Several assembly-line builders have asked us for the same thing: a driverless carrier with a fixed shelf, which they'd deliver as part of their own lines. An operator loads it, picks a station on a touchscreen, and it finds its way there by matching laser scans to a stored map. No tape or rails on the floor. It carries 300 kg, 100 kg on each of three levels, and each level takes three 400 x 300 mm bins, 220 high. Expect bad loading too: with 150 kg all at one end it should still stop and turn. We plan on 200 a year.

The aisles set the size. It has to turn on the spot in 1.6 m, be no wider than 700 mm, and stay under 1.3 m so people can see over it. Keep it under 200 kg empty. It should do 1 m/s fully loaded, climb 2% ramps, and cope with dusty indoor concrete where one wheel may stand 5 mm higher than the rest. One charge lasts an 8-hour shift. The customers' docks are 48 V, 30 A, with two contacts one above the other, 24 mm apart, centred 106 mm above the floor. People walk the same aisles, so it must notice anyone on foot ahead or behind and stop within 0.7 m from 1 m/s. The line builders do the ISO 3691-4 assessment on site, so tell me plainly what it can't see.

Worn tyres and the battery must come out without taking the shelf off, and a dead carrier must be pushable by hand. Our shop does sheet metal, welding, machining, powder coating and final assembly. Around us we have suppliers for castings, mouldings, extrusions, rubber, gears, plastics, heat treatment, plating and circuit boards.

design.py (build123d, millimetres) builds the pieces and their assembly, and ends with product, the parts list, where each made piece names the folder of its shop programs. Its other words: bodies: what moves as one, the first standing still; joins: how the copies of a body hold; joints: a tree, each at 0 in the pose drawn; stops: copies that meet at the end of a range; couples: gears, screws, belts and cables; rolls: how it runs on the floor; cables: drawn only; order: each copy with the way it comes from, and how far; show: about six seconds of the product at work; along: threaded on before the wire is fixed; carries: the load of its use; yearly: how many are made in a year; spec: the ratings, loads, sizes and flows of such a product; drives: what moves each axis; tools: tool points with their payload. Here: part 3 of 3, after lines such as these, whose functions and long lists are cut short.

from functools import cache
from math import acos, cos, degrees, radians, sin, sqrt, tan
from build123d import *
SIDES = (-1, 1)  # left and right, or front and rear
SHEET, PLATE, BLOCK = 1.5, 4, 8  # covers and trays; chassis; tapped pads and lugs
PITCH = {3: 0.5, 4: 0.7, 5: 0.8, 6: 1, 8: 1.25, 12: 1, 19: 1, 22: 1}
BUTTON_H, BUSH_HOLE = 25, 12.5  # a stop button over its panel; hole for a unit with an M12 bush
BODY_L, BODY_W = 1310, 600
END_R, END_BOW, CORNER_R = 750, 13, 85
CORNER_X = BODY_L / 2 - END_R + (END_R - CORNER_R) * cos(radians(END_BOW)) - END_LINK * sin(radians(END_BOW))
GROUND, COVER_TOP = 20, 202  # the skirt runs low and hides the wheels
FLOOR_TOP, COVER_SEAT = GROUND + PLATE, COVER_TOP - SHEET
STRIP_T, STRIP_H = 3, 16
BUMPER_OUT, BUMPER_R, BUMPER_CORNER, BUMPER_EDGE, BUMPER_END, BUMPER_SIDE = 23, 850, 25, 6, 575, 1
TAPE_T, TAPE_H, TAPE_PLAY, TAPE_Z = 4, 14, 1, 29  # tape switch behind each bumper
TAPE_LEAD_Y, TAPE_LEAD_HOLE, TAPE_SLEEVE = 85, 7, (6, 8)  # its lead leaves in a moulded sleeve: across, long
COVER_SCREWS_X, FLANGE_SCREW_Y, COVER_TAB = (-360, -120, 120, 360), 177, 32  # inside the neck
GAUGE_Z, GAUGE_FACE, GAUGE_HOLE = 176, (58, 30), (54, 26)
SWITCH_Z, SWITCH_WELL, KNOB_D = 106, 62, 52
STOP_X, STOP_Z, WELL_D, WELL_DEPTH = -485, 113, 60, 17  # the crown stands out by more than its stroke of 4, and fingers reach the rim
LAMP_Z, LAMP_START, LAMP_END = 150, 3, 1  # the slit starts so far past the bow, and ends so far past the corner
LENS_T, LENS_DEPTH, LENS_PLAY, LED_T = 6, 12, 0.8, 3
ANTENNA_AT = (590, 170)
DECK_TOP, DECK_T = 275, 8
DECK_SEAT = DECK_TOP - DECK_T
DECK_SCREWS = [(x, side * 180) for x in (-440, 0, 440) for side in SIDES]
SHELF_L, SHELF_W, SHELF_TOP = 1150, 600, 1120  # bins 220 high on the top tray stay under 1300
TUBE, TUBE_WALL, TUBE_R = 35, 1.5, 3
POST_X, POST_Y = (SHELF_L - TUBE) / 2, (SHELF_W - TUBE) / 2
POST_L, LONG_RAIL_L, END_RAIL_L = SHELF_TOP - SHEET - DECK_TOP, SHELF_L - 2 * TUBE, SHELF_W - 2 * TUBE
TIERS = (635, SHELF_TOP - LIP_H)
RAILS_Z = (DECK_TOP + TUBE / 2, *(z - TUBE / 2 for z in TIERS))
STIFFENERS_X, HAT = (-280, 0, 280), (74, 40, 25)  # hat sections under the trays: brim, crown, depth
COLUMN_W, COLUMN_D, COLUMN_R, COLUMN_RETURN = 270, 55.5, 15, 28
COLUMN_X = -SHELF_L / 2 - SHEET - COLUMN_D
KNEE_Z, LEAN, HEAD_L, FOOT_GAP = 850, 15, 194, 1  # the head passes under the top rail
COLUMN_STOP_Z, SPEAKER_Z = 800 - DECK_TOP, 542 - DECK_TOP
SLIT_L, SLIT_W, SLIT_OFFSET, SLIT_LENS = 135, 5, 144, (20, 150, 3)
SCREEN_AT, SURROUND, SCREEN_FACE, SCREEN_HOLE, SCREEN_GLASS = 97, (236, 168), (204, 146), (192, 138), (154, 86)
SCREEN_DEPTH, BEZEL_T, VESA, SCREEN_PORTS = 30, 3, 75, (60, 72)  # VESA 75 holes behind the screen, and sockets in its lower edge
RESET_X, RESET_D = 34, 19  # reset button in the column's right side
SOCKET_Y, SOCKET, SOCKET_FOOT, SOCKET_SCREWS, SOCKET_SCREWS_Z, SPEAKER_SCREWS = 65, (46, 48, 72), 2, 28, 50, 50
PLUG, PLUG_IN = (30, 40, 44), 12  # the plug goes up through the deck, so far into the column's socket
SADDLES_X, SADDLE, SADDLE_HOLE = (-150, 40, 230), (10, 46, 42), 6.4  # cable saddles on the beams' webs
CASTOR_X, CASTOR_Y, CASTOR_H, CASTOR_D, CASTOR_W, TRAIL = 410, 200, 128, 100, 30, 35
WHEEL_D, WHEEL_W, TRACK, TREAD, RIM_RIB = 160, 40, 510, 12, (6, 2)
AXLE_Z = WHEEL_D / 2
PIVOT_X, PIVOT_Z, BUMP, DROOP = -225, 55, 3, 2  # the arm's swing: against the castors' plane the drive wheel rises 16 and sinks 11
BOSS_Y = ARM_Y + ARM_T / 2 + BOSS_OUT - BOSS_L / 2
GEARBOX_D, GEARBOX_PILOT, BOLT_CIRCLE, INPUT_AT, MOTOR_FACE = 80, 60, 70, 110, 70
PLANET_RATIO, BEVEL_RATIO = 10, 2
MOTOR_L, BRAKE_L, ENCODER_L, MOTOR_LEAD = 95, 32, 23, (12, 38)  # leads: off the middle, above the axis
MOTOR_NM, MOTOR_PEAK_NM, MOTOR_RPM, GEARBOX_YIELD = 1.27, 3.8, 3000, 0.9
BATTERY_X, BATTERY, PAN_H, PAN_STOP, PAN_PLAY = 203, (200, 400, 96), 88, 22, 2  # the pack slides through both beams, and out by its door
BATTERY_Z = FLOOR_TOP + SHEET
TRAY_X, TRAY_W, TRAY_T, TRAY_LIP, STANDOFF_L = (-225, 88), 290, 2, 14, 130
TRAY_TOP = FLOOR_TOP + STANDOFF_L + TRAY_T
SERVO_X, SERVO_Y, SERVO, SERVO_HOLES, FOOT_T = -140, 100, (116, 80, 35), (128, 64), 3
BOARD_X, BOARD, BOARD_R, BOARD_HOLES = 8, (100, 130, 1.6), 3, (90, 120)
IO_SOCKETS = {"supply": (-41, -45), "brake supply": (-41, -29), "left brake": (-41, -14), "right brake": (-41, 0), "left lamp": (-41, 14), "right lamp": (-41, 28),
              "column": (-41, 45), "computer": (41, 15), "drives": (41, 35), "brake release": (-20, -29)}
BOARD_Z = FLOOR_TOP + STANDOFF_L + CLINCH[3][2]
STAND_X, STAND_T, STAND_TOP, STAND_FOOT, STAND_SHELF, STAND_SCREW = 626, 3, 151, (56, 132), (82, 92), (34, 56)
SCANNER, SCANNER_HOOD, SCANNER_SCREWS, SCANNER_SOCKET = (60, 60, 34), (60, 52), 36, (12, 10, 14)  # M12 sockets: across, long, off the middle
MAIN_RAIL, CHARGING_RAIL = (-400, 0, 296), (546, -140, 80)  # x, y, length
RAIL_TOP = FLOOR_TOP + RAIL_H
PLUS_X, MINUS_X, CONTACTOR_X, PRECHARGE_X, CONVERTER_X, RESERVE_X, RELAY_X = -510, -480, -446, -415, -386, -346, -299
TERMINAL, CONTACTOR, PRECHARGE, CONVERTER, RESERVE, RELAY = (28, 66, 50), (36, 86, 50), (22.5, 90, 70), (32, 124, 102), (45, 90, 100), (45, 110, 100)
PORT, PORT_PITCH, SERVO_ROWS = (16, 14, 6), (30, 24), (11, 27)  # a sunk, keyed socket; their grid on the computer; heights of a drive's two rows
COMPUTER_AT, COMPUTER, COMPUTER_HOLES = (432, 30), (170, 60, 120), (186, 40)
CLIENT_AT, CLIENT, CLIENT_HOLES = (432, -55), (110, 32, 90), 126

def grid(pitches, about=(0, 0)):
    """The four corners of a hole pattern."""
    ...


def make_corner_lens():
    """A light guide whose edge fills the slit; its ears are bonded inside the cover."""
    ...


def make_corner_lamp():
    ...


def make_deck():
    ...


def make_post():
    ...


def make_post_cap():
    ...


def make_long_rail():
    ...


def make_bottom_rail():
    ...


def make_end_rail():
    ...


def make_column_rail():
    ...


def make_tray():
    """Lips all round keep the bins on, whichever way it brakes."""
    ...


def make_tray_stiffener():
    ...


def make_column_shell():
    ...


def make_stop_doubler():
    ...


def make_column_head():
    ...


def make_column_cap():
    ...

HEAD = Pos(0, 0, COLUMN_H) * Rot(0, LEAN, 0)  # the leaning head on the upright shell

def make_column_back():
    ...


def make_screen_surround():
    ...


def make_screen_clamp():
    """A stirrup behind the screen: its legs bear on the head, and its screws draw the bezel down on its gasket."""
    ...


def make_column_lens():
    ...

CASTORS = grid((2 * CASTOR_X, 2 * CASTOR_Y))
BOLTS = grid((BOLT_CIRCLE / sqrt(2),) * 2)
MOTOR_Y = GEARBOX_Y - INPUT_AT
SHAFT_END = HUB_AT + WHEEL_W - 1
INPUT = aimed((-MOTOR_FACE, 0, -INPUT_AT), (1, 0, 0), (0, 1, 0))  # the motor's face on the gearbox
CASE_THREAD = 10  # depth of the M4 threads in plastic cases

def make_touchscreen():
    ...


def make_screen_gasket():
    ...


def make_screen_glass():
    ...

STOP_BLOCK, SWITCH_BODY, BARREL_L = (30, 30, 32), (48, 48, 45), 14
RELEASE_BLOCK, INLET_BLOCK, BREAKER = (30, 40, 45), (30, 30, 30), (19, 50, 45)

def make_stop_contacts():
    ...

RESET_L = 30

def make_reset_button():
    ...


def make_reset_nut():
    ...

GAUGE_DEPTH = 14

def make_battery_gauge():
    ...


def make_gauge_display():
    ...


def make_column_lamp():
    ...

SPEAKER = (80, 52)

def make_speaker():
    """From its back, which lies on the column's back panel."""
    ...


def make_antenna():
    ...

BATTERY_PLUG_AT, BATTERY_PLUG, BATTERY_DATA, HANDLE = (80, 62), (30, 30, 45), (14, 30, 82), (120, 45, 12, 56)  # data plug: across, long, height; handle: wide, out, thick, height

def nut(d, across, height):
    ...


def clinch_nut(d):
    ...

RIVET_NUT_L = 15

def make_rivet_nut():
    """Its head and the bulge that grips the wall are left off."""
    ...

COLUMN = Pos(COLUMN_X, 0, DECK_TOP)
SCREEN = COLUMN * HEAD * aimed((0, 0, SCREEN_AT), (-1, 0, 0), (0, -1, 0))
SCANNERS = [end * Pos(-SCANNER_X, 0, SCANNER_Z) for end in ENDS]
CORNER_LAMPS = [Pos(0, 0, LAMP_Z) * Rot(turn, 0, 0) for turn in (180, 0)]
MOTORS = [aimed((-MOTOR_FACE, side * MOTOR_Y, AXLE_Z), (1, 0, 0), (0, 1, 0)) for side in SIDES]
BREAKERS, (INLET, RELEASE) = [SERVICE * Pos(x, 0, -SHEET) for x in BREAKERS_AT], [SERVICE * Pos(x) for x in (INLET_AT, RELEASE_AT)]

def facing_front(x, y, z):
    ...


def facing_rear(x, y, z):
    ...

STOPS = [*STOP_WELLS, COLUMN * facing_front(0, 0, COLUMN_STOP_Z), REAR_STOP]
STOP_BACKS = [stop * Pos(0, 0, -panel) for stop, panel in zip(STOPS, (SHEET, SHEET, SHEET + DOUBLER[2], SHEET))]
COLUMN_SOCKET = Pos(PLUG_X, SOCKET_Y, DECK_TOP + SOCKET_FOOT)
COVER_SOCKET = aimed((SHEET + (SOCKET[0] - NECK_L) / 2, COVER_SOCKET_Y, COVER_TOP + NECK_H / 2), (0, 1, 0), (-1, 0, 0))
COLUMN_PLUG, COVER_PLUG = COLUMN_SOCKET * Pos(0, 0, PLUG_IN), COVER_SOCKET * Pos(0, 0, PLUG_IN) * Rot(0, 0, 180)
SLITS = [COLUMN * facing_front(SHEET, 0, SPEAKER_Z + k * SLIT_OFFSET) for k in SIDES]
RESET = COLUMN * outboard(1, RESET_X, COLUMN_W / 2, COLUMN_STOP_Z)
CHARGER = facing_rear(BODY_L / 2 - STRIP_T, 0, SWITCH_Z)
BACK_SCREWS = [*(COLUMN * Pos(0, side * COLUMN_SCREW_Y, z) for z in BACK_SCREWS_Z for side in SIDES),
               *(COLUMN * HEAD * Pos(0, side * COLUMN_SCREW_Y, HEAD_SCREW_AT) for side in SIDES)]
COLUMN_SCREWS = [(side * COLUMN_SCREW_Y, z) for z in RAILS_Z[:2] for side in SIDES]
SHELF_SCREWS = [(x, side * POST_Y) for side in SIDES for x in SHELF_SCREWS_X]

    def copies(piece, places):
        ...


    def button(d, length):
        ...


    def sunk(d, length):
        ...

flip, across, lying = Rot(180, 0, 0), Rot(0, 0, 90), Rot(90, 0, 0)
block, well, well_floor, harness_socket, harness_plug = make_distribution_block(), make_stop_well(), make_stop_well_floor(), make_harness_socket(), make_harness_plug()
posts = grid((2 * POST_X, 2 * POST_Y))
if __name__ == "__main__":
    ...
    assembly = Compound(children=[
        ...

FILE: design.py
        *copies(make_stop_contacts(), STOP_BACKS),  # Stop contacts
        *copies(make_corner_lens(), CORNER_LAMPS),  # Corner lens
        *copies(make_corner_lamp(), CORNER_LAMPS),  # Corner lamp
        facing_front(-BODY_L / 2, 0, GAUGE_Z) * make_battery_gauge(),  # Battery gauge-1
        facing_front(-BODY_L / 2, 0, GAUGE_Z) * make_gauge_display(),  # Gauge display-1
        Pos(*ANTENNA_AT, COVER_TOP) * make_antenna(),  # Antenna-1
        Pos(*ANTENNA_AT, COVER_SEAT) * flip * nut(12, 18, 6),  # Antenna nut-1
        *copies(button(6, 10), [Pos(x, side * FLANGE_SCREW_Y, COVER_TOP) for x in COVER_SCREWS_X for side in SIDES]),  # Cover screw, thread lock

        Pos(0, 0, DECK_TOP) * make_deck(),  # Deck-1
        *copies(sunk(8, 20), [Pos(x, y, DECK_TOP) for x, y in DECK_SCREWS]),  # Deck screw, thread lock
        *copies(make_post(), [Pos(x, y, DECK_TOP) for x, y in posts]),  # Post
        *copies(make_post_cap(), [Pos(x, y, DECK_TOP + POST_L) for x, y in posts]),  # Post cap
        *copies(make_bottom_rail(), [Pos(0, side * POST_Y, RAILS_Z[0]) for side in SIDES]),  # Bottom rail
        *copies(make_long_rail(), [Pos(0, side * POST_Y, z) for z in RAILS_Z[1:] for side in SIDES]),  # Long rail
        *copies(make_column_rail(), [Pos(-POST_X, 0, z) * across for z in RAILS_Z[:2]]),  # Column rail
        *copies(make_end_rail(), [Pos(-POST_X, 0, RAILS_Z[2]) * across, *(Pos(POST_X, 0, z) * across for z in RAILS_Z)]),  # End rail
        *copies(make_tray(), [Pos(0, 0, z) for z in TIERS]),  # Tray
        *copies(make_tray_stiffener(), [Pos(x, 0, z) for z in TIERS for x in STIFFENERS_X]),  # Tray stiffener
        *copies(make_rivet_nut(), [Pos(x, y, DECK_TOP) for x, y in SHELF_SCREWS]),  # Rivet nut
        *copies(button(8, 20), [Pos(x, y, DECK_SEAT) * flip for x, y in SHELF_SCREWS]),  # Shelf screw, thread lock

        COLUMN * make_column_shell(),  # Column shell-1
        STOPS[2] * Pos(0, 0, -SHEET) * make_stop_doubler(),  # Stop doubler-1
        COLUMN * HEAD * make_column_head(),  # Column head-1
        COLUMN * HEAD * Pos(0, 0, HEAD_L) * make_column_cap(),  # Column cap-1
        COLUMN * make_column_back(),  # Column back-1
        *copies(clinch_nut(4), [at * facing_front(COLUMN_D - SHEET, 0, 0) for at in BACK_SCREWS]),  # Back nut
        *copies(button(4, 6), [at * facing_rear(COLUMN_D + SHEET, 0, 0) for at in BACK_SCREWS]),  # Back screw, thread lock
        *copies(clinch_nut(6), [facing_front(COLUMN_X + COLUMN_D - SHEET, y, z) for y, z in COLUMN_SCREWS]),  # Column nut
        *copies(button(6, 10), [facing_rear(TUBE_WALL - SHELF_L / 2, y, z) for y, z in COLUMN_SCREWS]),  # Column screw, thread lock
        SCREEN * make_screen_surround(),  # Screen surround-1
        SCREEN * make_touchscreen(),  # Touchscreen-1
        SCREEN * make_screen_glass(),  # Screen glass-1
        SCREEN * make_screen_gasket(),  # Screen gasket-1
        SCREEN * make_screen_clamp(),  # Screen clamp-1
        *copies(button(4, 10), [SCREEN * Pos(x, y, -SCREEN_DEPTH - SHEET) * flip for x, y in grid((VESA, VESA))]),  # Screen screw
        *copies(make_column_lens(), SLITS),  # Column lens
        *copies(make_column_lamp(), SLITS),  # Column lamp
        COLUMN * facing_front(COLUMN_D, 0, SPEAKER_Z) * make_speaker(),  # Speaker-1
        COLUMN_SOCKET * harness_socket,  # Column socket-1
        COLUMN_PLUG * harness_plug,  # Column plug-1
        *copies(button(4, 10), [COLUMN * facing_rear(COLUMN_D + SHEET, y + side * pitch / 2, z)
                                for y, z, pitch in ((0, SPEAKER_Z, SPEAKER_SCREWS), (SOCKET_Y, SOCKET_SCREWS_Z, SOCKET_SCREWS)) for side in SIDES]),  # Panel screw
        RESET * make_reset_button(),  # Reset button-1
        RESET * Pos(0, 0, -SHEET) * flip * make_reset_nut(),  # Reset nut-1
    ])


# ---------------------------------------------------------------- the product

YELLOW, BLACK, RED, ZINC = "#dfe300 paint", "#1c1c1e paint", "#d8200f paint", "zinc steel"
S235, DC01 = "mild steel S235", "steel DC01"
RATIO = PLANET_RATIO * BEVEL_RATIO
PAYLOAD_KG = 300
HANDS = {"left": -1, "right": 1}
CORNERS = dict(zip(("front left", "front right", "rear left", "rear right"), CASTORS))

MADE = {
    (S235, BLACK): ["Floor plate", "Bulkhead", "Pivot bulkhead", "Left beam", "Right beam", "Castor pad", "Pivot pad", "Pivot cheek", "Lug", "Deck support", "Support cap", "Rear stop well"],
    (DC01, BLACK): ["Battery pan", "Battery door", "Battery strap", "Castor guard", "Front skirt", "Rear skirt", "Service box", "Rear stop well floor"],
    (DC01, YELLOW): ["Cover top", "Front cover", "Rear cover", "Front neck", "Rear neck", "Stop well floor", "Post cap", "Tray", "Tray stiffener",
                     "Column shell", "Stop doubler", "Column head", "Column cap", "Column back"],
    (S235, YELLOW): ["Stop well", "Switch well", "Scanner stand", "Post", "Bottom rail", "Long rail", "Column rail", "End rail"],
    (DC01, RED): ["Screen surround"],
    (S235, ZINC): ["Swing arm", "Arm pad", "Pivot boss", "Pivot block", "Scanner plate"],
    ("free-cutting steel 11SMnPb30", ZINC): ["Wheel spacer", "Wheel cap"],
    ("steel C45", "blackened steel"): ["Pivot pin"],
    ("galvanised steel DX51D", ZINC): ["Electrical tray", "Screen clamp"],
    ("aluminium 6061-T6", YELLOW): ["Deck"],
    ("rubber EPDM", "#e01408 rubber"): ["Front rub strip", "Rear rub strip"],
    ("foam", "black rubber"): ["Battery pad"],
    ("foam", "#232326 rubber"): ["Bumper"],
    ("acrylic", "#3a3a36 plastic"): ["Corner lens", "Column lens"],
    ("FR4", "green plastic"): ["IO board"],
}
STANDARD = {
    "ISO4762 M8x70": ["Pivot screw"], "ISO4762 M8x12": ["Castor screw"], "ISO4762 M6x20": ["Gearbox screw"], "ISO4762 M5x16": ["Motor screw"], "ISO4762 M4x20": ["Level screw"],
    "ISO10642 M8x20": ["Deck screw"], "ISO10642 M6x20": ["Wheel screw"], "ISO4035 M12x1": ["Antenna nut", "Breaker nut"],
    "ISO7380 M8x20": ["Shelf screw"], "ISO7380 M6x12": ["Standoff screw"], "ISO7380 M6x10": ["Tray screw", "Column screw", "Cover screw"],
    "ISO7380 M4x12": ["Charging screw"], "ISO7380 M4x10": ["Screen screw", "Panel screw", "Neck screw"], "ISO7380 M4x8": ["Servo screw", "Scanner screw", "Case screw", "Stand screw", "Door screw"],
    "ISO7380 M4x6": ["Rail screw", "Back screw"], "ISO7380 M3x6": ["Board screw"],
    "CLINCH M4": ["Charging nut", "Door nut", "Back nut", "Servo nut", "Level nut"], "CLINCH M6": ["Column nut", "Beam nut"], "STANDOFF M3x8": ["Board standoff"], "DIN6799 12": ["Pin clip"],
}
LOCKED = {f"{place} screw": f"{place} screw, thread lock"  # screws in metal, which the ride would shake loose
          for place in ("Castor", "Pivot", "Gearbox", "Motor", "Wheel", "Door", "Standoff", "Tray", "Servo", "Rail", "Case", "Stand", "Scanner", "Level", "Charging",
                        "Cover", "Deck", "Shelf", "Back", "Column")}
GEARBOX = "right-angle planetary gearbox 20:1, 80 frame, 44 N m rated and 88 N m peak, greased and sealed, two 6005 output bearings"
MOTOR = "servo motor 48 V 400 W 1.27 N m 3000 rpm, 60 frame, with brake 24 V 2 N m and 2500-line encoder"
WHEEL = "drive wheel 160 x 40, polyurethane 93 A on cast iron, keyed bore 20, 350 kg"
CASTOR = "plate swivel castor 100 x 30, crowned polyurethane, double ball race, 250 kg"
LIDAR = "2D safety laser scanner 24 V 4 W, 270 degrees, 25 m, Ethernet, two safety outputs, and inputs that select one of 8 fields"
HMI = "touchscreen 7 inch 24 V 6 W, Ethernet"
GAUGE = "battery gauge 24 V with CAN input, snap-in"
CHARGE = "charging brush plate 48 V 30 A, two poles"


def thread(d, start, end, male=False):
    return {"male": male, "d": d, "pitch": PITCH[d], "from": list(start), "to": list(end)}


def tapped(d, places, start, end, at=Pos()):
    return [thread(d, (at * Pos(x, y, start)).position, (at * Pos(x, y, end)).position) for x, y in places]


def unit(name, material, finish, grams, threads=()):
    return {"bought": name, "material": material, "finish": finish, "grams": grams, **({"threads": list(threads)} if threads else {})}


def barrel(d):
    return [thread(d, (0, 0, 0), (0, 0, -BARREL_L), male=True)]


def pair(pitch):
    return [(side * pitch / 2, 0) for side in SIDES]


AXIS = [(0, 0)]
SOCKET_THREADS = tapped(4, pair(SOCKET_SCREWS), 0, -CASE_THREAD, facing_rear(SOCKET[0] / 2, 0, SOCKET_SCREWS_Z - SOCKET_FOOT))
UNITS = {
    "Gearbox housing": unit(GEARBOX, "aluminium", "aluminium", 2400, tapped(6, BOLTS, 0, -12) + tapped(5, BOLTS, 0, 12, INPUT)),
    "Gearbox output": unit(GEARBOX, "steel", "steel", 720, tapped(6, AXIS, SHAFT_END, SHAFT_END - 18)),
    "Gearbox sun": unit(GEARBOX, "steel", "steel", 260),
    "Gearbox input": unit(GEARBOX, "steel", "steel", 170),
    "Output bearing inner": unit(GEARBOX, "steel", "steel", 28),
    "Output bearing outer": unit(GEARBOX, "steel", "steel", 52),
    "Motor housing": unit(MOTOR, "aluminium", "black paint", 400),
    "Motor stator": unit(MOTOR, "steel", "copper", 600),
    "Motor rotor": unit(MOTOR, "steel", "steel", 460),
    "Motor brake": unit(MOTOR, "steel", "dark grey paint", 450),
    "Motor encoder": unit(MOTOR, "aluminium", "black plastic", 90),
    "Wheel hub": unit(WHEEL, "cast iron", "grey paint", 1900),
    "Wheel tyre": unit(WHEEL, "polyurethane", "#242020 plastic", 260),
    "Wheel key": unit("parallel key DIN 6885 A 6x6x32", "steel", "steel", 9),
    "Pivot bush": unit("flanged sintered bronze bush 16 x 20 x 16", "bronze", "bronze", 16),
    "Bump buffer": unit("rubber buffer 25 x 15 with M8 stud", "rubber", "black rubber", 20, [thread(8, (0, 0, 0), (0, 0, 10), male=True)]),
    "Castor plate": unit(CASTOR, "steel", ZINC, 450),
    "Castor fork": unit(CASTOR, "steel", ZINC, 420),
    "Castor hub": unit(CASTOR, "aluminium", "aluminium", 330),
    "Castor tyre": unit(CASTOR, "polyurethane", "#7a3524 plastic", 85),
    "Grommet": unit("open rubber grommet for a 44 hole in 4 mm plate", "rubber", "black rubber", 6),
    "Stand grommet": unit("open rubber grommet for a 22.5 hole in 3 mm plate", "rubber", "black rubber", 2),
    "Edge trim": unit("self-adhesive grommet strip for 1.5 mm sheet", "rubber", "black rubber", 2),
    "Cable saddle": unit("push-in cable saddle 42 x 38, for a 6.4 hole in 4 mm plate", "PA6", "white plastic", 4),
    "Battery": unit("lithium iron phosphate battery 48 V 30 Ah, with handle, 80 A fuse, protection board with CAN, thermistor and keyed plugs", "steel", "#2a4f9a paint", 14000),
    "Servo drive": unit("servo drive 48 V 15 A, 45 A peak, CANopen, 24 V logic supply, quick-stop input, safe torque off, encoder output", "aluminium", "dark grey paint", 450),
    "Navigation computer": unit("fanless navigation computer 24 V 25 W with inertial sensor, two CAN buses, 24 V inputs and outputs and four Ethernet ports, one with 24 V PoE", "aluminium", "aluminium", 1400),
    "Wireless client": unit("industrial Wi-Fi client 24 V 4 W, powered over Ethernet, with antenna socket", "aluminium", "grey paint", 300),
    "Antenna": unit("puck antenna 2.4 and 5 GHz, M12 stud", "ABS", "black plastic", 40, barrel(12)),
    "DIN rail": unit("top-hat rail EN 60715 35 x 7.5, 296 long", "steel", ZINC, 102),
    "Charging rail": unit("top-hat rail EN 60715 35 x 7.5, 80 long", "steel", ZINC, 28),
    "End stop": unit("end bracket, clips on the rail", "PA6", "grey plastic", 8),
    "Breaker": unit("DC circuit breaker 60 V 40 A, push-pull, M12 bush", "PA6", "black plastic", 70, [thread(12, (0, 0, 0), (0, 0, BARREL_L), male=True)]),

    "Charging inlet": unit("keyed charging socket 60 V 30 A, two poles, touch-proof, 22 mm fixing", "PA6", "blue plastic", 25, barrel(22)),
    "Inlet terminals": unit("terminal housing with ring nut for the charging socket", "PA6", "black plastic", 20, tapped(22, AXIS, 0, -BARREL_L)),
    "Release switch": unit("brake release switch 24 V 3 A, rotary with detent, 3 NO and 2 NC, 22 mm fixing", "PA6", "black plastic", 50, tapped(22, AXIS, 0, -BARREL_L)),
    "Release knob": unit("knob 30 for the brake release switch", "PA6", "black plastic", 20, barrel(22)),
    "Release battery": unit("buffer battery module 24 V 0.8 Ah, with charger, fuse and blocking diode, clips on the rail", "PA6", "grey plastic", 850),
    "Precharge relay": unit("precharge relay 60 V with 22 ohm 50 W resistor, coil 24 V with suppressor, clips on the rail", "PA6", "light grey plastic", 130),
    "Plus block": unit("distribution block 80 A with fused taps, red, clips on the rail", "PA6", "red plastic", 80),
    "Minus block": unit("distribution block 80 A, blue, clips on the rail", "PA6", "blue plastic", 80),
    "Contactor": unit("two-pole DC contactor 60 V 63 A, coil 24 V with suppressor, mirror contact, clips on the rail", "PA6", "light grey plastic", 260),
    "Converter": unit("DC-DC converter 48 V to 24 V 120 W, clips on the rail", "aluminium", "aluminium", 510),
    "Safety relay": unit("configurable safety relay 24 V, 12 two-channel inputs, speed monitor for two encoders, instant and delayed outputs, PL d, clips on the rail", "PA6", "#f0c000 plastic", 380),
    "Main switch": unit("battery main switch 60 V 63 A, rotary with detent, 22 mm fixing", "PA6", "black plastic", 140, tapped(22, AXIS, 0, -BARREL_L)),
    "Main switch knob": unit("knob 52 for the main switch", "PA6", "#d8140c plastic", 40, barrel(22)),
    "Stop button": unit("emergency stop button, head 40, twist to release, 22 mm fixing", "PA6", "#d8140c plastic", 30, barrel(22)),
    "Stop contacts": unit("contact block with ring nut for the stop button, 2 NC, 24 V 3 A", "PA6", "black plastic", 25, tapped(22, AXIS, 0, -BARREL_L)),
    "Reset button": unit("push button 19 mm, 24 V 2 A", "stainless steel", "stainless steel", 20, barrel(RESET_D)),
    "Reset nut": unit("panel nut M19 x 1", "brass", "nickel", 4, tapped(RESET_D, AXIS, 0, 3)),
    "Scanner": unit(LIDAR, "aluminium", "#9a9a9c paint", 200, tapped(4, [(y, x) for x, y in pair(SCANNER_SCREWS)], 0, 8)),
    "Scanner window": unit(LIDAR, "PC", "#4a0c1c plastic", 50),
    "Level pad": unit("rubber spacer 12 x 4.5 x 10", "rubber", "black rubber", 1),
    "Tape switch": unit("pressure-sensitive tape switch 24 V, 650 long, four wires", "PVC", "black rubber", 50),
    "Charging plate": unit(CHARGE, "PA6", "black plastic", 50),
    "Plus contact": unit(CHARGE, "copper", "copper", 45),
    "Minus contact": unit(CHARGE, "copper", "copper", 45),
    "Corner lamp": unit("LED strip 24 V 2 W, amber, self-adhesive", "silicone", "white plastic", 5),
    "Column lamp": unit("LED strip 24 V 2 W, green, self-adhesive", "silicone", "white plastic", 5),
    "Battery gauge": unit(GAUGE, "ABS", "#26262a plastic", 20),
    "Gauge display": unit(GAUGE, "glass", "#b8bcb4 plastic", 2),
    "Touchscreen": unit(HMI, "ABS", "#26262c plastic", 560, tapped(4, grid((VESA, VESA)), -SCREEN_DEPTH, CASE_THREAD - SCREEN_DEPTH)),
    "Screen gasket": unit("foam gasket, 3 thick, of the touchscreen", "foam", "black rubber", 2),
    "Screen glass": unit(HMI, "glass", "#0a9cf8 plastic", 50),
    "Speaker": unit("voice alarm speaker 24 V 5 W", "ABS", "black plastic", 180, tapped(4, pair(SPEAKER_SCREWS), 0, CASE_THREAD)),
    "Column socket": unit("keyed 24-pole socket with Ethernet insert, 50 V 10 A", "PA6", "grey plastic", 70, SOCKET_THREADS),
    "Column plug": unit("keyed 24-pole angle plug with Ethernet insert, two squeeze latches and cable clamp, 50 V 10 A", "PA6", "black plastic", 40),
    "Cover socket": unit("keyed 16-pole socket, 50 V 10 A", "PA6", "grey plastic", 60, SOCKET_THREADS),
    "Cover plug": unit("keyed 16-pole angle plug with two squeeze latches and cable clamp, 50 V 10 A", "PA6", "black plastic", 35),
    "Tray standoff": unit("hexagon standoff M6 x 130, female at both ends", "steel", ZINC, 82, tapped(6, AXIS, 0, 12) + tapped(6, AXIS, STANDOFF_L, STANDOFF_L - 12)),
    "Rivet nut": unit("flush rivet nut M8", "steel", ZINC, 5, tapped(8, AXIS, 0, RIVET_NUT_L)),
}
pieces = {name: {"folder": name.lower().replace(" ", "_"), "material": material, "finish": finish} for (material, finish), names in MADE.items() for name in names}
pieces |= {LOCKED.get(name, name): {"bought": size} for size, names in STANDARD.items() for name in names} | UNITS
pieces[LOCKED["Deck screw"]]["finish"] = ZINC
pieces["Rear stop well"]["folder"], pieces["Rear stop well floor"]["folder"] = pieces["Stop well"]["folder"], pieces["Stop well floor"]["folder"]


def some(name, *numbers):
    return [f"{LOCKED.get(name, name)}-{n}" for n in numbers]


def each(name, count, group=1):
    """The group-th set of count copies."""
    return some(name, *range((group - 1) * count + 1, group * count + 1))


def one_of(names, n):
    return [some(name, n)[0] for name in names]


def put(copies, way=None, travel=40):
    return {"put": [copies] if isinstance(copies, str) else copies, **({"from": list(way), "travel": travel} if way else {})}


def group(name, *steps):
    return {"group": name, "steps": list(steps)}


def joined(how, first, others):
    return [[first, other, how] for other in others]


ABOVE, BELOW, AHEAD, BEHIND = (0, 0, 1), (0, 0, -1), (-1, 0, 0), (1, 0, 0)
BEAMS = ("Left beam-1", "Right beam-1")
GEARBOX_PARTS = ("Gearbox housing", "Gearbox output", "Gearbox sun", "Gearbox input")
MOTOR_PARTS = ("Motor housing", "Motor stator", "Motor brake", "Motor encoder", "Motor rotor")
CASTOR_PARTS = ("Castor plate", "Castor fork", "Castor hub", "Castor tyre")
RAIL_DEVICES = one_of(("Plus block", "Minus block", "Contactor", "Precharge relay", "Converter", "Release battery", "Safety relay"), 1) + each("End stop", 2)
CHARGING_DEVICES = ["Contactor-2", *each("End stop", 2, 2)]
bodies, joints, stops, couples, drives, joins = {"frame": []}, [], [], [], [], []
drive_steps = []


def castor_steps(n):
    return [put(one_of(CASTOR_PARTS, n), BELOW, 110), put(each("Castor screw", 4, n), BELOW, 20)]


for n, (hand, side) in enumerate(HANDS.items(), 1):
    arm, wheel, sun, rotor = (f"{hand} {part}" for part in ("arm", "wheel", "sun", "rotor"))
    out, inward, axle = (0, side, 0), (0, -side, 0), [0, side * TRACK / 2, AXLE_Z]
    inner_block, outer_block = each("Pivot block", 2, n)
    bodies |= {
        arm: [*one_of(("Swing arm", "Arm pad", "Pivot boss", "Castor plate", "Gearbox housing", *MOTOR_PARTS[:4]), n), *each("Pivot bush", 2, n), *each("Output bearing outer", 2, n),
              *each("Castor screw", 4, n), *each("Gearbox screw", 4, n), *each("Motor screw", 4, n)],
        wheel: [*one_of(("Gearbox output", "Wheel spacer", "Wheel key", "Wheel hub", "Wheel tyre", "Wheel cap", "Wheel screw"), n), *each("Output bearing inner", 2, n)],
        sun: [f"Gearbox sun-{n}"],
        rotor: one_of(("Motor rotor", "Gearbox input"), n),
    }
    joints += [
        {"name": arm, "type": "hinge", "on": "frame", "moves": arm, "at": [PIVOT_X, side * BOSS_Y, PIVOT_Z], "axis": [0, 1, 0], "range": [-BUMP, DROOP]},
        {"name": wheel, "type": "hinge", "on": arm, "moves": wheel, "at": axle, "axis": [0, -1, 0]},
        {"name": sun, "type": "hinge", "on": arm, "moves": sun, "at": [0, side * MOTOR_Y, AXLE_Z], "axis": [0, -1, 0]},
        {"name": rotor, "type": "hinge", "on": arm, "moves": rotor, "at": [-MOTOR_FACE, side * MOTOR_Y, AXLE_Z], "axis": [side, 0, 0]},
    ]
    stops += [{"joint": arm, "at": angle, "between": [f"Swing arm-{n}", buffer]} for angle, buffer in zip((-BUMP, DROOP), each("Bump buffer", 2, n))]
    couples += [{"follows": sun, "drive": wheel, "ratio": PLANET_RATIO, "between": one_of(("Gearbox sun", "Gearbox output"), n), "unit": True},
                {"follows": rotor, "drive": sun, "ratio": BEVEL_RATIO, "between": one_of(("Gearbox input", "Gearbox sun"), n), "unit": True}]
    drives.append({"joint": wheel, "by": one_of(("Motor stator", "Motor rotor"), n), "rated": round(MOTOR_NM * RATIO * GEARBOX_YIELD, 1),
                   "peak": round(MOTOR_PEAK_NM * RATIO * GEARBOX_YIELD), "speed": 6 * MOTOR_RPM / RATIO, "brake": True})
    joins += [*joined("weld", f"Swing arm-{n}", one_of(("Pivot boss", "Arm pad"), n)), *joined("press", f"Pivot boss-{n}", each("Pivot bush", 2, n)),
              *joined("snap", f"Pin clip-{n}", [f"Pivot pin-{n}"])]
    drive_steps += [
        group(f"{hand} drive",
              put(f"Swing arm-{n}"), put(f"Pivot boss-{n}", out), put(f"Arm pad-{n}", BELOW), put(f"Pivot bush-{2 * n - 1}", (0, -1, 0), 20), put(f"Pivot bush-{2 * n}", (0, 1, 0), 20),
              group(f"{hand} pin", put(outer_block), put(f"Pivot pin-{n}", out, 115)), put(f"@{hand} pin", out, 95), put(inner_block, inward, 30), put(f"Pin clip-{n}", BELOW, 25),
              put([*one_of(GEARBOX_PARTS, n), *each("Output bearing inner", 2, n), *each("Output bearing outer", 2, n)], inward, 75), put(each("Gearbox screw", 4, n), out, 25),
              put(one_of(MOTOR_PARTS, n), AHEAD), put(each("Motor screw", 4, n), AHEAD, 150), put(f"Wheel spacer-{n}", out, 65), put(f"Wheel key-{n}", BEHIND, 10),
              put(one_of(("Wheel hub", "Wheel tyre"), n), out, 45), put(f"Wheel cap-{n}", out, 10), put(some("Wheel screw", n), out, 25), *castor_steps(n)),
        put(each("Bump buffer", 2, n), BELOW, 15), put(f"@{hand} drive", BELOW, 180), put(each("Pivot screw", 4, n), BELOW, 75), *castor_steps(n + 2),
    ]

for n, (corner, (x, y)) in enumerate(CORNERS.items(), 1):
    (end, hand), fork, roller = corner.split(), f"{corner} swivel", f"{corner} castor"
    bodies |= {fork: [f"Castor fork-{n}"], roller: one_of(("Castor hub", "Castor tyre"), n)}
    joints += [{"name": fork, "type": "hinge", "on": f"{hand} arm" if end == "front" else "frame", "moves": fork, "at": [x, y, CASTOR_H - 12], "axis": [0, 0, 1]},
               {"name": roller, "type": "hinge", "on": fork, "moves": roller, "at": [x + TRAIL, y, CASTOR_D / 2], "axis": [0, -1, 0]}]

# Chassis: MIG fillets, the thin skirts, guards and pan stitched.
BULKHEADS = ["Pivot bulkhead-1", "Bulkhead-1"]
joins += joined("weld", "Floor plate-1", [*BULKHEADS, *BEAMS, *each("Castor guard", 4), "Battery pan-1", "Front skirt-1", "Rear skirt-1"])
joins += joined("weld", "Rear skirt-1", ["Front skirt-1", "Service box-1", "Rear stop well-1"]) + [["Rear stop well-1", "Rear stop well floor-1", "weld"], ["Battery door-1", "Battery strap-1", "weld"]]
for n, beam in enumerate(BEAMS, 1):
    pads = one_of(("Pivot pad", "Castor pad"), n)
    joins += joined("weld", beam, [*BULKHEADS, *pads, *each("Lug", 2, n), *some("Deck support", n, n + 2, n + 4)]) + [[bulkhead, pad, "weld"] for bulkhead, pad in zip(BULKHEADS, pads)]
    joins += joined("weld", f"Pivot cheek-{n}", ["Floor plate-1", BULKHEADS[0], pads[0]])
    joins += joined("press", beam, each("Beam nut", len(COVER_SCREWS_X), n)) + joined("snap", beam, each("Cable saddle", len(SADDLES_X), n))
joins += [[f"Deck support-{n}", f"Support cap-{n}", "weld"] for n in range(1, 7)]
# Cover and column: TIG, dressed flush.
joins += joined("weld", "Cover top-1", ["Front cover-1", "Rear cover-1", "Front neck-1", "Rear neck-1"]) + joined("weld", "Front cover-1", ["Rear cover-1", *each("Stop well", 2)])
joins += [[f"Stop well-{n}", f"Stop well floor-{n}", "weld"] for n in (1, 2)] + [["Front neck-1", "Rear neck-1", "weld"], ["Scanner stand-1", "Switch well-1", "weld"]]
joins += joined("weld", "Column head-1", ["Column shell-1", "Column cap-1"]) + [["Column shell-1", "Stop doubler-1", "weld"]]
# Shelf: MIG in a jig, the trays stitched.
END_RAILS = (["Column rail-1", "Column rail-2", "End rail-1"], some("End rail", 2, 3, 4))
SIDE_RAILS = [[f"Bottom rail-{n}", *some("Long rail", n, n + 2)] for n in (1, 2)]
for n in range(4):
    joins += joined("weld", f"Post-{n + 1}", [*END_RAILS[n // 2], *SIDE_RAILS[n % 2], f"Post cap-{n + 1}"])
for n in (1, 2):
    joins += joined("weld", f"Tray-{n}", [*each("Long rail", 2, n), END_RAILS[0][n], END_RAILS[1][n], *each("Tray stiffener", len(STIFFENERS_X), n)])
    joins += [[rail, hat, "weld"] for rail in each("Long rail", 2, n) for hat in each("Tray stiffener", len(STIFFENERS_X), n)]
    joins += joined("crimp", f"Bottom rail-{n}", each("Rivet nut", 4, n))
joins += joined("press", "Column shell-1", each("Back nut", 4) + each("Column nut", 4)) + joined("press", "Column head-1", some("Back nut", 5, 6))
joins += joined("press", "Rear skirt-1", each("Charging nut", 2) + each("Door nut", 4)) + joined("press", "Electrical tray-1", each("Board standoff", 4) + each("Servo nut", 8))
joins += joined("snap", "DIN rail-1", RAIL_DEVICES) + joined("snap", "Charging rail-1", CHARGING_DEVICES) + [["Front cover-1", "Battery gauge-1", "snap"]]
joins += [[f"{place} socket-1", f"{place} plug-1", "snap"] for place in ("Column", "Cover")]
joins += [["Battery gauge-1", "Gauge display-1", "glue"], ["Battery strap-1", "Battery pad-1", "glue"], ["Front neck-1", "Edge trim-1", "glue"]]
for n, end in enumerate(("Front", "Rear"), 1):
    joins += joined("glue", f"{end} skirt-1", [f"{end} rub strip-1", f"Tape switch-{n}", f"Bumper-{n}"]) + joined("press", f"Scanner stand-{n}", each("Level nut", 3, n))
    joins += joined("glue", f"Corner lens-{n}", ["Front cover-1", f"Corner lamp-{n}"]) + joined("glue", f"Column lens-{n}", ["Column shell-1", f"Column lamp-{n}"])

SLANT_UP, SLANT_OUT = (sin(radians(LEAN)), 0, cos(radians(LEAN))), (-cos(radians(LEAN)), 0, sin(radians(LEAN)))
SLANT_IN = tuple(-v for v in SLANT_OUT)
LEFT, RIGHT = (0, -1, 0), (0, 1, 0)
(STOP_OUT, SERVICE_OUT), (STOP_IN, SERVICE_IN) = ([(way * cos(radians(END_BOW / 2)), way * side * sin(radians(END_BOW / 2)), 0) for side in SIDES] for way in (1, -1))
order = [
    put("Floor plate-1"), put(["Battery pan-1", *each("Castor guard", 4)], ABOVE), put(BULKHEADS, ABOVE),
    *(step for n, beam in enumerate(BEAMS, 1) for step in (group(f"beam {n}", put(beam), put(each("Beam nut", len(COVER_SCREWS_X), n), BELOW, 10)), put(f"@beam {n}", ABOVE, 180))),
    put(each("Castor pad", 2), BEHIND, 150), put([*each("Lug", 2), "Pivot pad-1"], LEFT, 130), put([*each("Lug", 2, 2), "Pivot pad-2"], RIGHT, 130), put(each("Pivot cheek", 2), ABOVE, 180),
    put(each("Deck support", 6), ABOVE), put(each("Support cap", 6), ABOVE), put("Front skirt-1", ABOVE, 260),
    group("rear skirt", put("Rear skirt-1"), put(each("Charging nut", 2), AHEAD, 10), put(each("Door nut", 4), LEFT, 10),
          put("Service box-1", SERVICE_IN), put("Rear stop well-1", STOP_IN), put("Rear stop well floor-1", STOP_IN)), put("@rear skirt", BEHIND, 660),
    put(some("Grommet", 1, 2), AHEAD, 15), put(some("Grommet", 3, 4, 5), BEHIND, 15),
    *({"put": each("Cable saddle", len(SADDLES_X), n), "path": [[0, -55 * side, 0], [0, 0, 140]]} for n, side in enumerate(SIDES, 1)),
    *drive_steps, put("Stop button-4", STOP_OUT, 45), put("Stop contacts-4", STOP_IN, 20),
    group("switchgear", put("DIN rail-1"), put(RAIL_DEVICES, ABOVE, 15)), put("@switchgear", ABOVE, 200),
    group("charging gear", put("Charging rail-1"), put(CHARGING_DEVICES, ABOVE, 15)), put("@charging gear", ABOVE, 200), put(each("Rail screw", 4), ABOVE, 15),
    put(["Navigation computer-1", "Wireless client-1"], ABOVE, 200), put(each("Case screw", 6), ABOVE, 15),
    put(each("Tray standoff", 4), ABOVE, 200), put(each("Standoff screw", 4), BELOW, 15),
    group("electrical tray", put("Electrical tray-1"), put(each("Board standoff", 4) + each("Servo nut", 8), BELOW, 12), put(each("Servo drive", 2), ABOVE), put(each("Servo screw", 8), ABOVE, 15),
          put("IO board-1", ABOVE), put(each("Board screw", 4), ABOVE, 15)),
    put("@electrical tray", ABOVE, 140), put(each("Tray screw", 4), ABOVE, 15),
    put(one_of(("Charging plate", "Plus contact", "Minus contact"), 1), BEHIND, 15), put(each("Charging screw", 2), BEHIND, 15),
    group("front stand", put("Scanner stand-1"), put(each("Level nut", 3), BELOW, 10), put("Switch well-1", AHEAD), put("Main switch knob-1", AHEAD, 45), put("Main switch-1", BEHIND, 80)),
    group("rear stand", put("Scanner stand-2"), put(each("Level nut", 3, 2), BELOW, 10), put("Stand grommet-1", AHEAD, 15)),
    put("@front stand", ABOVE, 200), put("@rear stand", ABOVE, 200), put(each("Stand screw", 4), ABOVE, 15), put(each("Level pad", 6), ABOVE, 10),
    put(each("Breaker", 2), SERVICE_IN, 25), put(each("Breaker nut", 2), SERVICE_OUT, 30),
    put(["Charging inlet-1", "Release knob-1"], SERVICE_OUT, 45), put(["Inlet terminals-1", "Release switch-1"], SERVICE_IN, 20),
    *(step for n in (1, 2) for step in (
        group(f"scanner {n}", put(f"Scanner plate-{n}"), put(one_of(("Scanner", "Scanner window"), n), ABOVE), put(each("Scanner screw", 2, n), BELOW, 15)), put(f"@scanner {n}", ABOVE))),
    put(each("Level screw", 6), ABOVE, 20),
    put("Tape switch-1", AHEAD), put("Tape switch-2", BEHIND), put("Bumper-1", AHEAD, 90), put("Bumper-2", BEHIND, 90),
    put("Front rub strip-1", AHEAD, 660), put("Rear rub strip-1", BEHIND, 660),
    group("cover",
          group("front wall", put("Front cover-1"), put("Stop well-1", RIGHT), put("Stop well-2", LEFT), put("Stop well floor-1", RIGHT), put("Stop well floor-2", LEFT)),
          put("Cover top-1"), put("@front wall", BELOW), put("Rear cover-1", BELOW), put("Front neck-1", ABOVE), put("Rear neck-1", ABOVE), put("Edge trim-1", ABOVE),
          put("Stop button-1", LEFT, 45), put("Stop button-2", RIGHT, 45), put("Stop contacts-1", RIGHT, 20), put("Stop contacts-2", LEFT, 20),
          put("Corner lens-1", (1, 1, 0), 15), put("Corner lens-2", (1, -1, 0), 15), put("Corner lamp-1", (1, 1, 0), 15), put("Corner lamp-2", (1, -1, 0), 15),
          put(["Battery gauge-1", "Gauge display-1"], AHEAD, 20), put("Antenna-1", ABOVE, 20), put("Antenna nut-1", BELOW, 20),
          put("Cover socket-1", BEHIND), put(each("Neck screw", 2), AHEAD, 15)),
    put("@cover", ABOVE, 210), put(each("Cover screw", 8), ABOVE, 15), {"put": ["Cover plug-1"], "path": [[0, -15, 0], [0, 0, 70]]},
    group("shelf",
          put("Post-1"), put(END_RAILS[0][:2], RIGHT), put("Post-2", RIGHT), put(SIDE_RAILS[0][:2] + SIDE_RAILS[1][:2], BEHIND),
          group("rear frame", put("Post-3"), put(END_RAILS[1][:2], RIGHT), put("Post-4", RIGHT)), put("@rear frame", BEHIND),
          put(each("Tray stiffener", len(STIFFENERS_X)), ABOVE), put("Tray-1", ABOVE, 520),
          put([rails[2] for rails in END_RAILS], ABOVE, 90), put([rails[2] for rails in SIDE_RAILS], ABOVE, 90), put(each("Tray stiffener", len(STIFFENERS_X), 2), ABOVE), put("Tray-2", ABOVE, 50),
          put(each("Post cap", 4), ABOVE), put(each("Rivet nut", 8), BELOW, 20),
          put("Deck-1", BELOW), put(each("Shelf screw", 8), BELOW, 25),
          group("column",
                put("Column shell-1"), put(each("Back nut", 4) + each("Column nut", 4), AHEAD, 10), put("Stop doubler-1", ABOVE, 90),
                group("head", put("Column head-1"), put(some("Back nut", 5, 6), SLANT_OUT, 10), put("Column cap-1", SLANT_UP)), put("@head", ABOVE),
                put("Screen surround-1", SLANT_OUT), put("Screen gasket-1", SLANT_OUT), put(["Touchscreen-1", "Screen glass-1"], SLANT_OUT), put("Screen clamp-1", SLANT_IN, 60), put(each("Screen screw", 4), SLANT_IN, 15),
                put("Stop button-3", AHEAD, 20), put("Stop contacts-3", BEHIND, 20), put("Reset button-1", RIGHT), put("Reset nut-1", LEFT),
                put(each("Column lens", 2), BEHIND, 60), put(each("Column lamp", 2), BEHIND, 60),
                group("back", put("Column back-1"), put(["Speaker-1", "Column socket-1"], AHEAD), put(each("Panel screw", 4), BEHIND, 15)), put("@back", BEHIND, 60),
                put(each("Back screw", 4), BEHIND, 15), put(some("Back screw", 5, 6), SLANT_IN, 15)),
          put("@column", AHEAD, 80), *({"put": each("Column screw", 2, n), "path": [[50, 0, 0], [0, 0, lift], [0, -450, 0]]} for n, lift in ((1, 100), (2, -100)))),
    put("@shelf", ABOVE, 60), {"put": each("Deck screw", 6), "path": [[0, 0, 80], [0, -520, 0]]},
    {"put": ["Column plug-1"], "path": [[0, 0, -25], [-100, 0, 0]]},
    put("Battery-1", RIGHT, 510), group("door", put("Battery door-1"), put("Battery strap-1", LEFT), put("Battery pad-1", LEFT, 15)), put("@door", RIGHT, 110), put(each("Door screw", 4), RIGHT, 15),
]

# ---------------------------------------------------------------- harness

def at(place, x=0, y=0, z=0):
    return (place * Pos(x, y, z)).position


def on_top(x, size, y, dx=0):
    """A terminal on a device of the rail."""
    return Vector(x + dx, y, RAIL_TOP + size[2])


def contactor(y, pole, aside=0):
    """Line side at -y, load side at +y; aside: where two leads share a terminal."""
    return on_top(CONTACTOR_X, CONTACTOR, y, 10 * pole + aside)


def charging(y, pole):
    return on_top(CHARGING_RAIL[0], CONTACTOR, CHARGING_RAIL[1] + y, 10 * pole)


def converter(row, y):
    return on_top(CONVERTER_X, CONVERTER, y, 10 * row)


def relay(row, y):
    return on_top(RELAY_X, RELAY, y, 13 * row)


def socket(name):
    return Vector(BOARD_X + IO_SOCKETS[name][0], IO_SOCKETS[name][1], BOARD_Z + BOARD[2])


def servo(side, row, y, end=-1):
    return Vector(SERVO_X + end * (SERVO[0] / 2 - PORT[2]), side * SERVO_Y + y, TRAY_TOP + SERVO_ROWS[row])


def battery(end, pole):
    """On top of the charging (-1) or the discharge (1) plug."""
    return Vector(BATTERY_X + end * BATTERY_PLUG_AT[0], BATTERY[1] / 2 + 28 + 8 * pole, BATTERY_Z + BATTERY_PLUG_AT[1] + BATTERY_PLUG[1] / 2)


def computer(port, row):
    return Vector(COMPUTER_AT[0] + port * PORT_PITCH[0], COMPUTER_AT[1] + row * PORT_PITCH[1] / 2, FLOOR_TOP + COMPUTER[2] - PORT[2])


def client(port):
    return Vector(CLIENT_AT[0] + port * PORT_PITCH[0], CLIENT_AT[1], FLOOR_TOP + CLIENT[2] - PORT[2])


def behind(place, size, depth, x=0):
    """A terminal on top of a unit in the rear skirt, so far behind its panel."""
    return at(place, x, size[1] / 2, -depth)


def column_socket(x, y):
    """On top of it, at x behind the column's face."""
    return Vector(COLUMN_X + x, y, DECK_TOP + SOCKET_FOOT + SOCKET[2])


def cover_socket(x, y):
    """Under it."""
    return Vector(x, y, at(COVER_SOCKET, y=-SOCKET[1] / 2).Z)


def plug(place, across):
    return at(place, PLUG[0] / 2, across, -PLUG_CLAMP)


def motor_lead(n, k):
    """Power (-1), brake (0) or encoder (1) socket."""
    return at(MOTORS[n], k * MOTOR_LEAD[0], MOTOR_LEAD[1] - 1, -sum((MOTOR_L, BRAKE_L, ENCODER_L)[:k + 2]))


def run(corner, move, end):
    """One straight run: "x-300" goes along x to -300, "x" to the end's x, "x&y" aslant, and "s" leaves the screen down its slant."""
    if move == "s":
        return corner - Vector(SLANT_UP) * SCREEN_STUB
    reached = list(corner)
    for word in move.split("&"):
        axis = "xyz".index(word[0])
        reached[axis] = float(word[1:]) if word[1:] else tuple(end)[axis]
    return Vector(*reached)


def lead(d, colour, start, way, end, body="frame"):
    """A cable in straight runs and round bends."""
    corners = [start]
    for move in way.split():
        corners.append(run(corners[-1], move, end))
    headings = [(b - a).normalized() for a, b in zip(corners, corners[1:])]
    through = [[body, list(start), list(headings[0])]]
    for corner, before, after in zip(corners[1:], headings, headings[1:]):
        reach = BEND * d * tan(radians(before.get_angle(after)) / 2)
        through += [["frame", list(corner - before * reach), list(before)], ["frame", list(corner + after * reach), list(after)]]
    return {"d": d, "finish": f"{colour} rubber", "through": through + [["frame", list(end), list(headings[-1])]]}


BEND, SCREEN_STUB, PLUG_CLAMP = 3.4, 31, 33  # bend radius, in diameters; straight run from the screen; from a plug's tip to its cable clamp
SWITCH_IN, SWITCH_OUT = (Vector(STAND_T + SWITCH_BODY[2] - STAND_X, y, SWITCH_Z + 10) for y in (12, -12))
GAUGE_LEAD, BATTERY_CAN = Vector(GAUGE_DEPTH - BODY_L / 2, -15, GAUGE_Z), Vector(BATTERY_X, BATTERY[1] / 2 + BATTERY_DATA[1], BATTERY_Z + BATTERY_DATA[2])
CHARGE_PLUS, CHARGE_MINUS = (at(CHARGER, y, 0, -6) for y in (-4, 4))
SCANNER_POWER, SCANNER_DATA = ([at(place, SCANNER[0] / 2 + SCANNER_SOCKET[1], side * SCANNER_SOCKET[2], SCANNER[2] / 2) for place in SCANNERS] for side in (1, -1))
SIDE_STOPS = [at(place, z=-STOP_BLOCK[2]) for place in STOP_BACKS[:2]]
TAPE_LEADS = [Vector(end * (BODY_L / 2 - STRIP_T - TAPE_SLEEVE[1]), -end * TAPE_LEAD_Y, TAPE_Z) for end in SIDES]
LAMP_LEADS = [Vector(5 - CORNER_X, side * (BODY_W / 2 - LENS_DEPTH - LED_T), LAMP_Z) for side in SIDES]
SLIT_LEADS = [at(place, -5, 0, -SLIT_LENS[2] - LED_T / 2) for place in SLITS]
SCREEN_DATA, SCREEN_POWER = (at(SCREEN, -y, 0.5 + PORT[2] - SCREEN_HOLE[1] / 2, -SCREEN_DEPTH / 2) for y in SCREEN_PORTS)
SCREEN_DROP = run(SCREEN_DATA, "s", None).X - COLUMN_X
COLUMN_STOP = at(STOPS[2], -STOP_BLOCK[0] / 2, 0, -26)
SPEAKER_LEAD = at(COLUMN, COLUMN_D - 9, SPEAKER[0] / 2 - 4, SPEAKER_Z)
ANTENNA_LEAD = Vector(*ANTENNA_AT, COVER_TOP - BARREL_L)

# 48 V: battery (30 Ah, 60 A for 10 s, fuse 80 A) > main breaker 40 A > main switch > plus block > contactor 63 A, both poles in series > two servo drives (10 A rated, 30 A peak each); return by the minus block.
#   The breaker is slow, and holds both drives' peak for those 10 s. Converter and precharge relay hang on fused taps; the drives fill through 22 ohms for 0.5 s before the contactor closes.
# Charging, 30 A: battery's charging plug > charging breaker 40 A > inlet for a hand charger, which needs no power on board, and > two-pole contactor > plate.
#   The computer closes that contactor only in the dock, and reads its mirror contact; so both bare contacts are dead. The battery tells its charge over the second CAN bus.
# 24 V: converter, 5 A > safety relay (with both scanners and two coils, 1 A), computer (1.3 A; it feeds the Wi-Fi client and the gauge), IO board (brakes, lamps, screen, speaker, 1.4 A),
#   both drives' logic (0.4 A, so that they keep their count through a stop) and the release battery (0.2 A).
# Motors: each has a power lead and an encoder lead to its servo drive. Brakes (24 V, 0.3 A each): switched by the IO board, whose brake supply loops through a contact of the safety relay.
# Brake release: its switch lays the release battery across both brakes, whatever else is dead or tripped, and its NC contacts hold the safety relay in its stop.
# Stops, category 1: four buttons, two tape switches and the scanners' outputs go to the safety relay. Its instant outputs start both drives' quick stop, 1.2 m/s2, and tell the computer.
#   At standstill, or at once if the speed leaves that ramp, it takes their torque and the brake supply. Buttons and tapes then also drop the contactor, and want the reset button.
# Fields: the relay has both encoders' signals, and selects each scanner's field by speed and direction; it gives the short docking field only under 0.1 m/s.
#   The neck hides both flanks from the scanners, so in a turn on the spot the relay holds the corners to 0.3 m/s, and lamps and speaker warn.
# Data: Ethernet from scanners, screen and client to the computer; CAN from the computer through the IO board to both drives.
cables = [
    # Motors; each loop lets its rocker drop until the plugs can be reached
    lead(7, "orange", motor_lead(0, -1), "x-320 z x", servo(-1, 0, -MOTOR_LEAD[0]), "left arm"),  # left motor
    lead(5, "green", motor_lead(0, 1), "x-320 z x", servo(-1, 1, MOTOR_LEAD[0]), "left arm"),  # left encoder
    lead(4, "grey", motor_lead(0, 0), "x-320 z200 x-68 y x z", socket("left brake"), "left arm"),  # left brake
    lead(7, "orange", motor_lead(1, -1), "x-320 z x", servo(1, 0, -MOTOR_LEAD[0]), "right arm"),  # right motor
    lead(5, "green", motor_lead(1, 1), "x-320 z x", servo(1, 1, MOTOR_LEAD[0]), "right arm"),  # right encoder
    lead(4, "grey", motor_lead(1, 0), "x-320 z200 x-72 y x z", socket("right brake"), "right arm"),  # right brake
    # 48 V
    lead(6, "red", battery(1, 1), "z148 x y z", behind(BREAKERS[0], BREAKER, 12)),  # battery to main breaker
    lead(6, "red", behind(BREAKERS[0], BREAKER, 36), "z160 y160 x-556 z y x", SWITCH_IN),  # main breaker to main switch
    lead(6, "red", SWITCH_OUT, "x z", on_top(PLUS_X, TERMINAL, -12)),  # main switch to plus block
    lead(6, "black", battery(1, -1), "z160 x472 y168 x-524 z104 y x z", on_top(MINUS_X, TERMINAL, 24)),  # battery to minus block
    lead(6, "red", on_top(PLUS_X, TERMINAL, -26), "z104 y-80 x y z", contactor(-36, -1)),  # plus block to contactor
    lead(6, "red", contactor(36, -1), "z104 x&y z", contactor(-36, 1)),  # link that puts the contactor's two poles in series
    lead(5, "red", contactor(36, 1, -3), "z y x", servo(-1, 0, 20)),  # contactor to left drive
    lead(5, "red", contactor(36, 1, 3), "z y x", servo(1, 0, 20)),  # contactor to right drive
    lead(5, "black", on_top(MINUS_X, TERMINAL, -12), "z132 y x-420 z x", servo(-1, 0, 28)),  # left drive's return
    lead(5, "black", on_top(MINUS_X, TERMINAL, 12), "z164 y x-268 z204 x-232 z x", servo(1, 0, 28)),  # right drive's return
    lead(3, "red", on_top(PLUS_X, TERMINAL, 0, 6), "z112 x z", on_top(PRECHARGE_X, PRECHARGE, 0)),  # plus block to precharge relay
    lead(3, "red", on_top(PRECHARGE_X, PRECHARGE, 31), "z112 x z", contactor(31, 1)),  # precharge relay to the contactor's output
    lead(3, "red", on_top(PLUS_X, TERMINAL, 0, -6), "z144 x z", converter(-1, 0)),  # converter's plus
    lead(3, "black", on_top(MINUS_X, TERMINAL, 6, 8), "z144 x z", converter(-1, 6)),  # converter's minus
    # Charging
    lead(5, "red", battery(-1, 1), "z168 x552 y z132 x z", behind(BREAKERS[1], BREAKER, 38)),  # battery to charging breaker
    lead(5, "red", behind(BREAKERS[1], BREAKER, 24), "z140 y z104 x z", charging(36, -1)),  # charging breaker to charging contactor
    lead(5, "red", behind(BREAKERS[1], BREAKER, 10), "z136 x576 y x z", behind(INLET, INLET_BLOCK, 10, 4)),  # charging breaker to inlet
    lead(5, "black", battery(-1, -1), "z176 y264 x308 y228 x z128 y z", behind(INLET, INLET_BLOCK, 25, 8)),  # battery's minus to inlet
    lead(5, "black", behind(INLET, INLET_BLOCK, 25, -8), "z144 x z100 y z", charging(36, 1)),  # and on to the charging contactor
    lead(5, "red", CHARGE_PLUS, "x y z", charging(-36, -1)),  # plus contact
    lead(5, "black", CHARGE_MINUS, "x520 y x z", charging(-36, 1)),  # minus contact
    lead(3, "grey", computer(2, 1), "z156 x y z", charging(28, 0)),  # charging contactor's coil and mirror contact
    # 24 V
    lead(4, "grey", converter(1, 2), "z148 x z", relay(-1, 2)),  # safety relay
    lead(4, "grey", converter(1, -44), "z192 y-16 x-68 y x z", socket("supply")),  # IO board
    lead(4, "grey", converter(1, 56), "z192 y156 z164 x y z", computer(-2, 1)),  # computer
    lead(3, "grey", converter(1, -56), "z144 x-232 y z x", servo(-1, 0, -28)),  # left drive's logic
    lead(3, "grey", converter(1, 44), "z x-352 y x", servo(1, 0, -28)),  # right drive's logic
    lead(3, "grey", converter(1, -16), "z144 x z", on_top(RESERVE_X, RESERVE, -16)),  # release battery
    # Brake release
    lead(4, "grey", on_top(RESERVE_X, RESERVE, 36), "z184 y z148 x z", behind(RELEASE, RELEASE_BLOCK, 12)),  # release battery to release switch
    lead(4, "grey", behind(RELEASE, RELEASE_BLOCK, 25), "z124 x504 y148 z152 y176 x z192 y z", socket("brake release")),  # release switch to both brakes
    lead(3, "yellow", behind(RELEASE, RELEASE_BLOCK, 38), "z124 y148 z148 y172 x y z", relay(1, 48)),  # release switch's NC contacts
    # Stop circuit
    lead(4, "yellow", relay(1, -36), "z152 y-100 z x-244 y x", servo(-1, 1, -28)),  # left drive: quick stop at once, and safe torque off after it
    lead(4, "green", relay(1, -24), "z y x", servo(-1, 1, 28)),  # left encoder's signals to the speed monitor
    lead(4, "yellow", relay(1, 36), "z y x", servo(1, 1, -28)),  # right drive: quick stop at once, and safe torque off after it
    lead(4, "green", relay(1, 24), "z212 y x-228 z x", servo(1, 1, 28)),  # right encoder's signals to the speed monitor
    lead(3, "yellow", relay(-1, -28), "z144 x z", contactor(-28, 0)),  # contactor's coil and mirror contact
    lead(3, "yellow", relay(-1, -8), "z144 x z", on_top(PRECHARGE_X, PRECHARGE, -8)),  # precharge relay's coil
    lead(4, "yellow", relay(1, -12), "z192 y16 x-64 y x z", socket("brake supply")),  # brake supply
    lead(4, "yellow", relay(1, -48), "z148 x-248 z176 y-164 x y z", computer(-2, -1)),  # stop and warning to the computer, and its docking request back
    lead(6, "yellow", SCANNER_POWER[0], "x z", relay(-1, 14)),  # front scanner's supply, outputs and field selection
    lead(6, "yellow", SCANNER_POWER[1], "x504 z108 y-160 z152 x y z", relay(0, -40)),  # rear scanner's supply, outputs and field selection
    lead(3, "yellow", TAPE_LEADS[0], "x-336 y z144 x z", relay(-1, 48)),  # front bumper
    lead(3, "yellow", TAPE_LEADS[1], "x380 z176 y-176 x y z", relay(0, -24)),  # rear bumper
    lead(4, "yellow", behind(STOP_BACKS[3], STOP_BLOCK, 20), "z172 y-168 x y z", relay(-1, -48)),  # rear stop button
    # Data
    lead(5, "blue", SCANNER_DATA[0], "x-508 z124 y-160 z160 x y z", computer(0, -1)),  # front scanner
    lead(5, "blue", SCANNER_DATA[1], "x536 x516&y x z", computer(2, -1)),  # rear scanner
    lead(5, "blue", client(-1), "z160 y z", computer(-1, -1)),  # Wi-Fi client
    lead(3, "black", ANTENNA_LEAD, "z174 y140 z196 x y z", client(1)),  # antenna; it unscrews at the client, inside the neck
    lead(4, "purple", BATTERY_CAN, "y244 z156 x492 z184 y x z", computer(1, 1)),  # battery's CAN
    lead(4, "purple", computer(-1, 1), "z156 y156 x92 y z192 x z", socket("computer")),  # drives' CAN, to the IO board
    lead(4, "purple", socket("drives"), "z212 y z x", servo(1, 1, 20, 1)),  # on to the right drive
    lead(4, "purple", servo(1, 1, -20, 1), "x-56 y x", servo(-1, 1, 20, 1)),  # on to the left drive
    # To the column's plug, each with a loop that lets it be drawn out
    lead(5, "grey", plug(COLUMN_PLUG, 12), "x-400 z220 x-464 z164 y112 z200 x y z", socket("column")),  # 24 V, lamps and speaker
    lead(5, "blue", plug(COLUMN_PLUG, 0), "x-400 z220 x-464 z176 x-252 y164 x y z", computer(0, 1)),  # screen's data
    lead(5, "yellow", plug(COLUMN_PLUG, -12), "x-400 z220 x-464 z152 y88 x-348 y x z", relay(-1, 36)),  # stop and reset buttons
    # To the cover's plug
    lead(5, "yellow", plug(COVER_PLUG, -13.5), "x-456 z152 y x z", relay(-1, -18)),  # both side stop buttons
    lead(4, "purple", plug(COVER_PLUG, -4.5), "x-464 y-112 z164 y-156 x428 y x z", computer(1, -1)),  # gauge's 24 V and CAN
    lead(3, "grey", plug(COVER_PLUG, 4.5), "x-468 z168 y-164 x-64 y z192 x z", socket("left lamp")),  # left lamp
    lead(3, "grey", plug(COVER_PLUG, 13.5), "x-468 y-172 z164 x-56 z188 y x z", socket("right lamp")),  # right lamp
    # In the cover; they lift off with it
    lead(4, "yellow", SIDE_STOPS[0], "y-232 z194 y z", cover_socket(STOP_X, -104)),  # left stop button
    lead(4, "yellow", SIDE_STOPS[1], "y232 z194 y z", cover_socket(STOP_X, -64)),  # right stop button
    lead(3, "grey", LAMP_LEADS[0], "y-272 z196 x y z", cover_socket(-495, -104)),  # left lamp
    lead(3, "grey", LAMP_LEADS[1], "y272 z196 x y z", cover_socket(-495, -64)),  # right lamp
    lead(4, "purple", GAUGE_LEAD, "x-627 y-36 y-64&z194 y x z", cover_socket(-490, -84)),  # gauge
    # In the column
    lead(5, "blue", SCREEN_DATA, "s z", column_socket(SCREEN_DROP, SCREEN_DATA.Y)),  # screen's data
    lead(4, "grey", SCREEN_POWER, "s z", column_socket(SCREEN_DROP, SCREEN_POWER.Y)),  # screen's supply
    lead(4, "yellow", COLUMN_STOP, "y z", column_socket(26, 66)),  # stop button
    lead(3, "yellow", at(RESET, z=-RESET_L), "y z", column_socket(RESET_X, 82)),  # reset button
    lead(3, "grey", SPEAKER_LEAD, "y z", column_socket(COLUMN_D - 9, 55)),  # speaker
    lead(2.5, "grey", SLIT_LEADS[0], "y x z", column_socket(36, 46)),  # lower lamp

    lead(2.5, "grey", SLIT_LEADS[1], "y x z", column_socket(26, 53)),  # upper lamp
]

product = {
    "name": "Laser SLAM shelf-carrying AGV, 300 kg",
    "yearly": 200,
    "pieces": pieces,
    "bodies": bodies,
    "joins": joins,
    "joints": joints,
    "stops": stops,
    "couples": couples,
    "drives": drives,
    "cables": cables,
    "order": order,
    "rolls": {"along": [-1, 0, 0], "wheels": [*([f"{hand} wheel", f"Wheel tyre-{n}"] for n, hand in enumerate(HANDS, 1)),
                                              *([f"{corner} castor", f"Castor tyre-{n}"] for n, corner in enumerate(CORNERS, 1))]},
    "tools": [{"on": "Tray-1", "at": [0, 0, TIERS[0] + SHEET], "payload_kg": PAYLOAD_KG}],  # the load lies on all three tiers, and acts about here
    "carries": [{"on": [tier], "newtons": round(9.81 * PAYLOAD_KG / 3)} for tier in ("Deck-1", "Tray-1", "Tray-2")],  # a third of the rating on each tier, spread evenly
    "show": [{"move": {"roll": 1000}, "seconds": 2.5}, {"light": True, "seconds": 0.6},
             {"move": {"roll": 1000 - 2 * TRAIL} | {f"{corner} swivel": 180 * HANDS[corner.split()[1]] for corner in CORNERS}, "seconds": 0.8}, {"move": {"roll": 0}, "seconds": 2.4}],
    "spec": {"size": [BODY_L + 2 * BUMPER_OUT, BODY_W + 2 * (BUTTON_H - WELL_DEPTH - SHEET), SHELF_TOP],
             "grams": 160000,
             "volts": 48, "watts": 140, "run_hours": 8},  # the mean of a shift in which it drives, fully laden, for 60% of the time
}
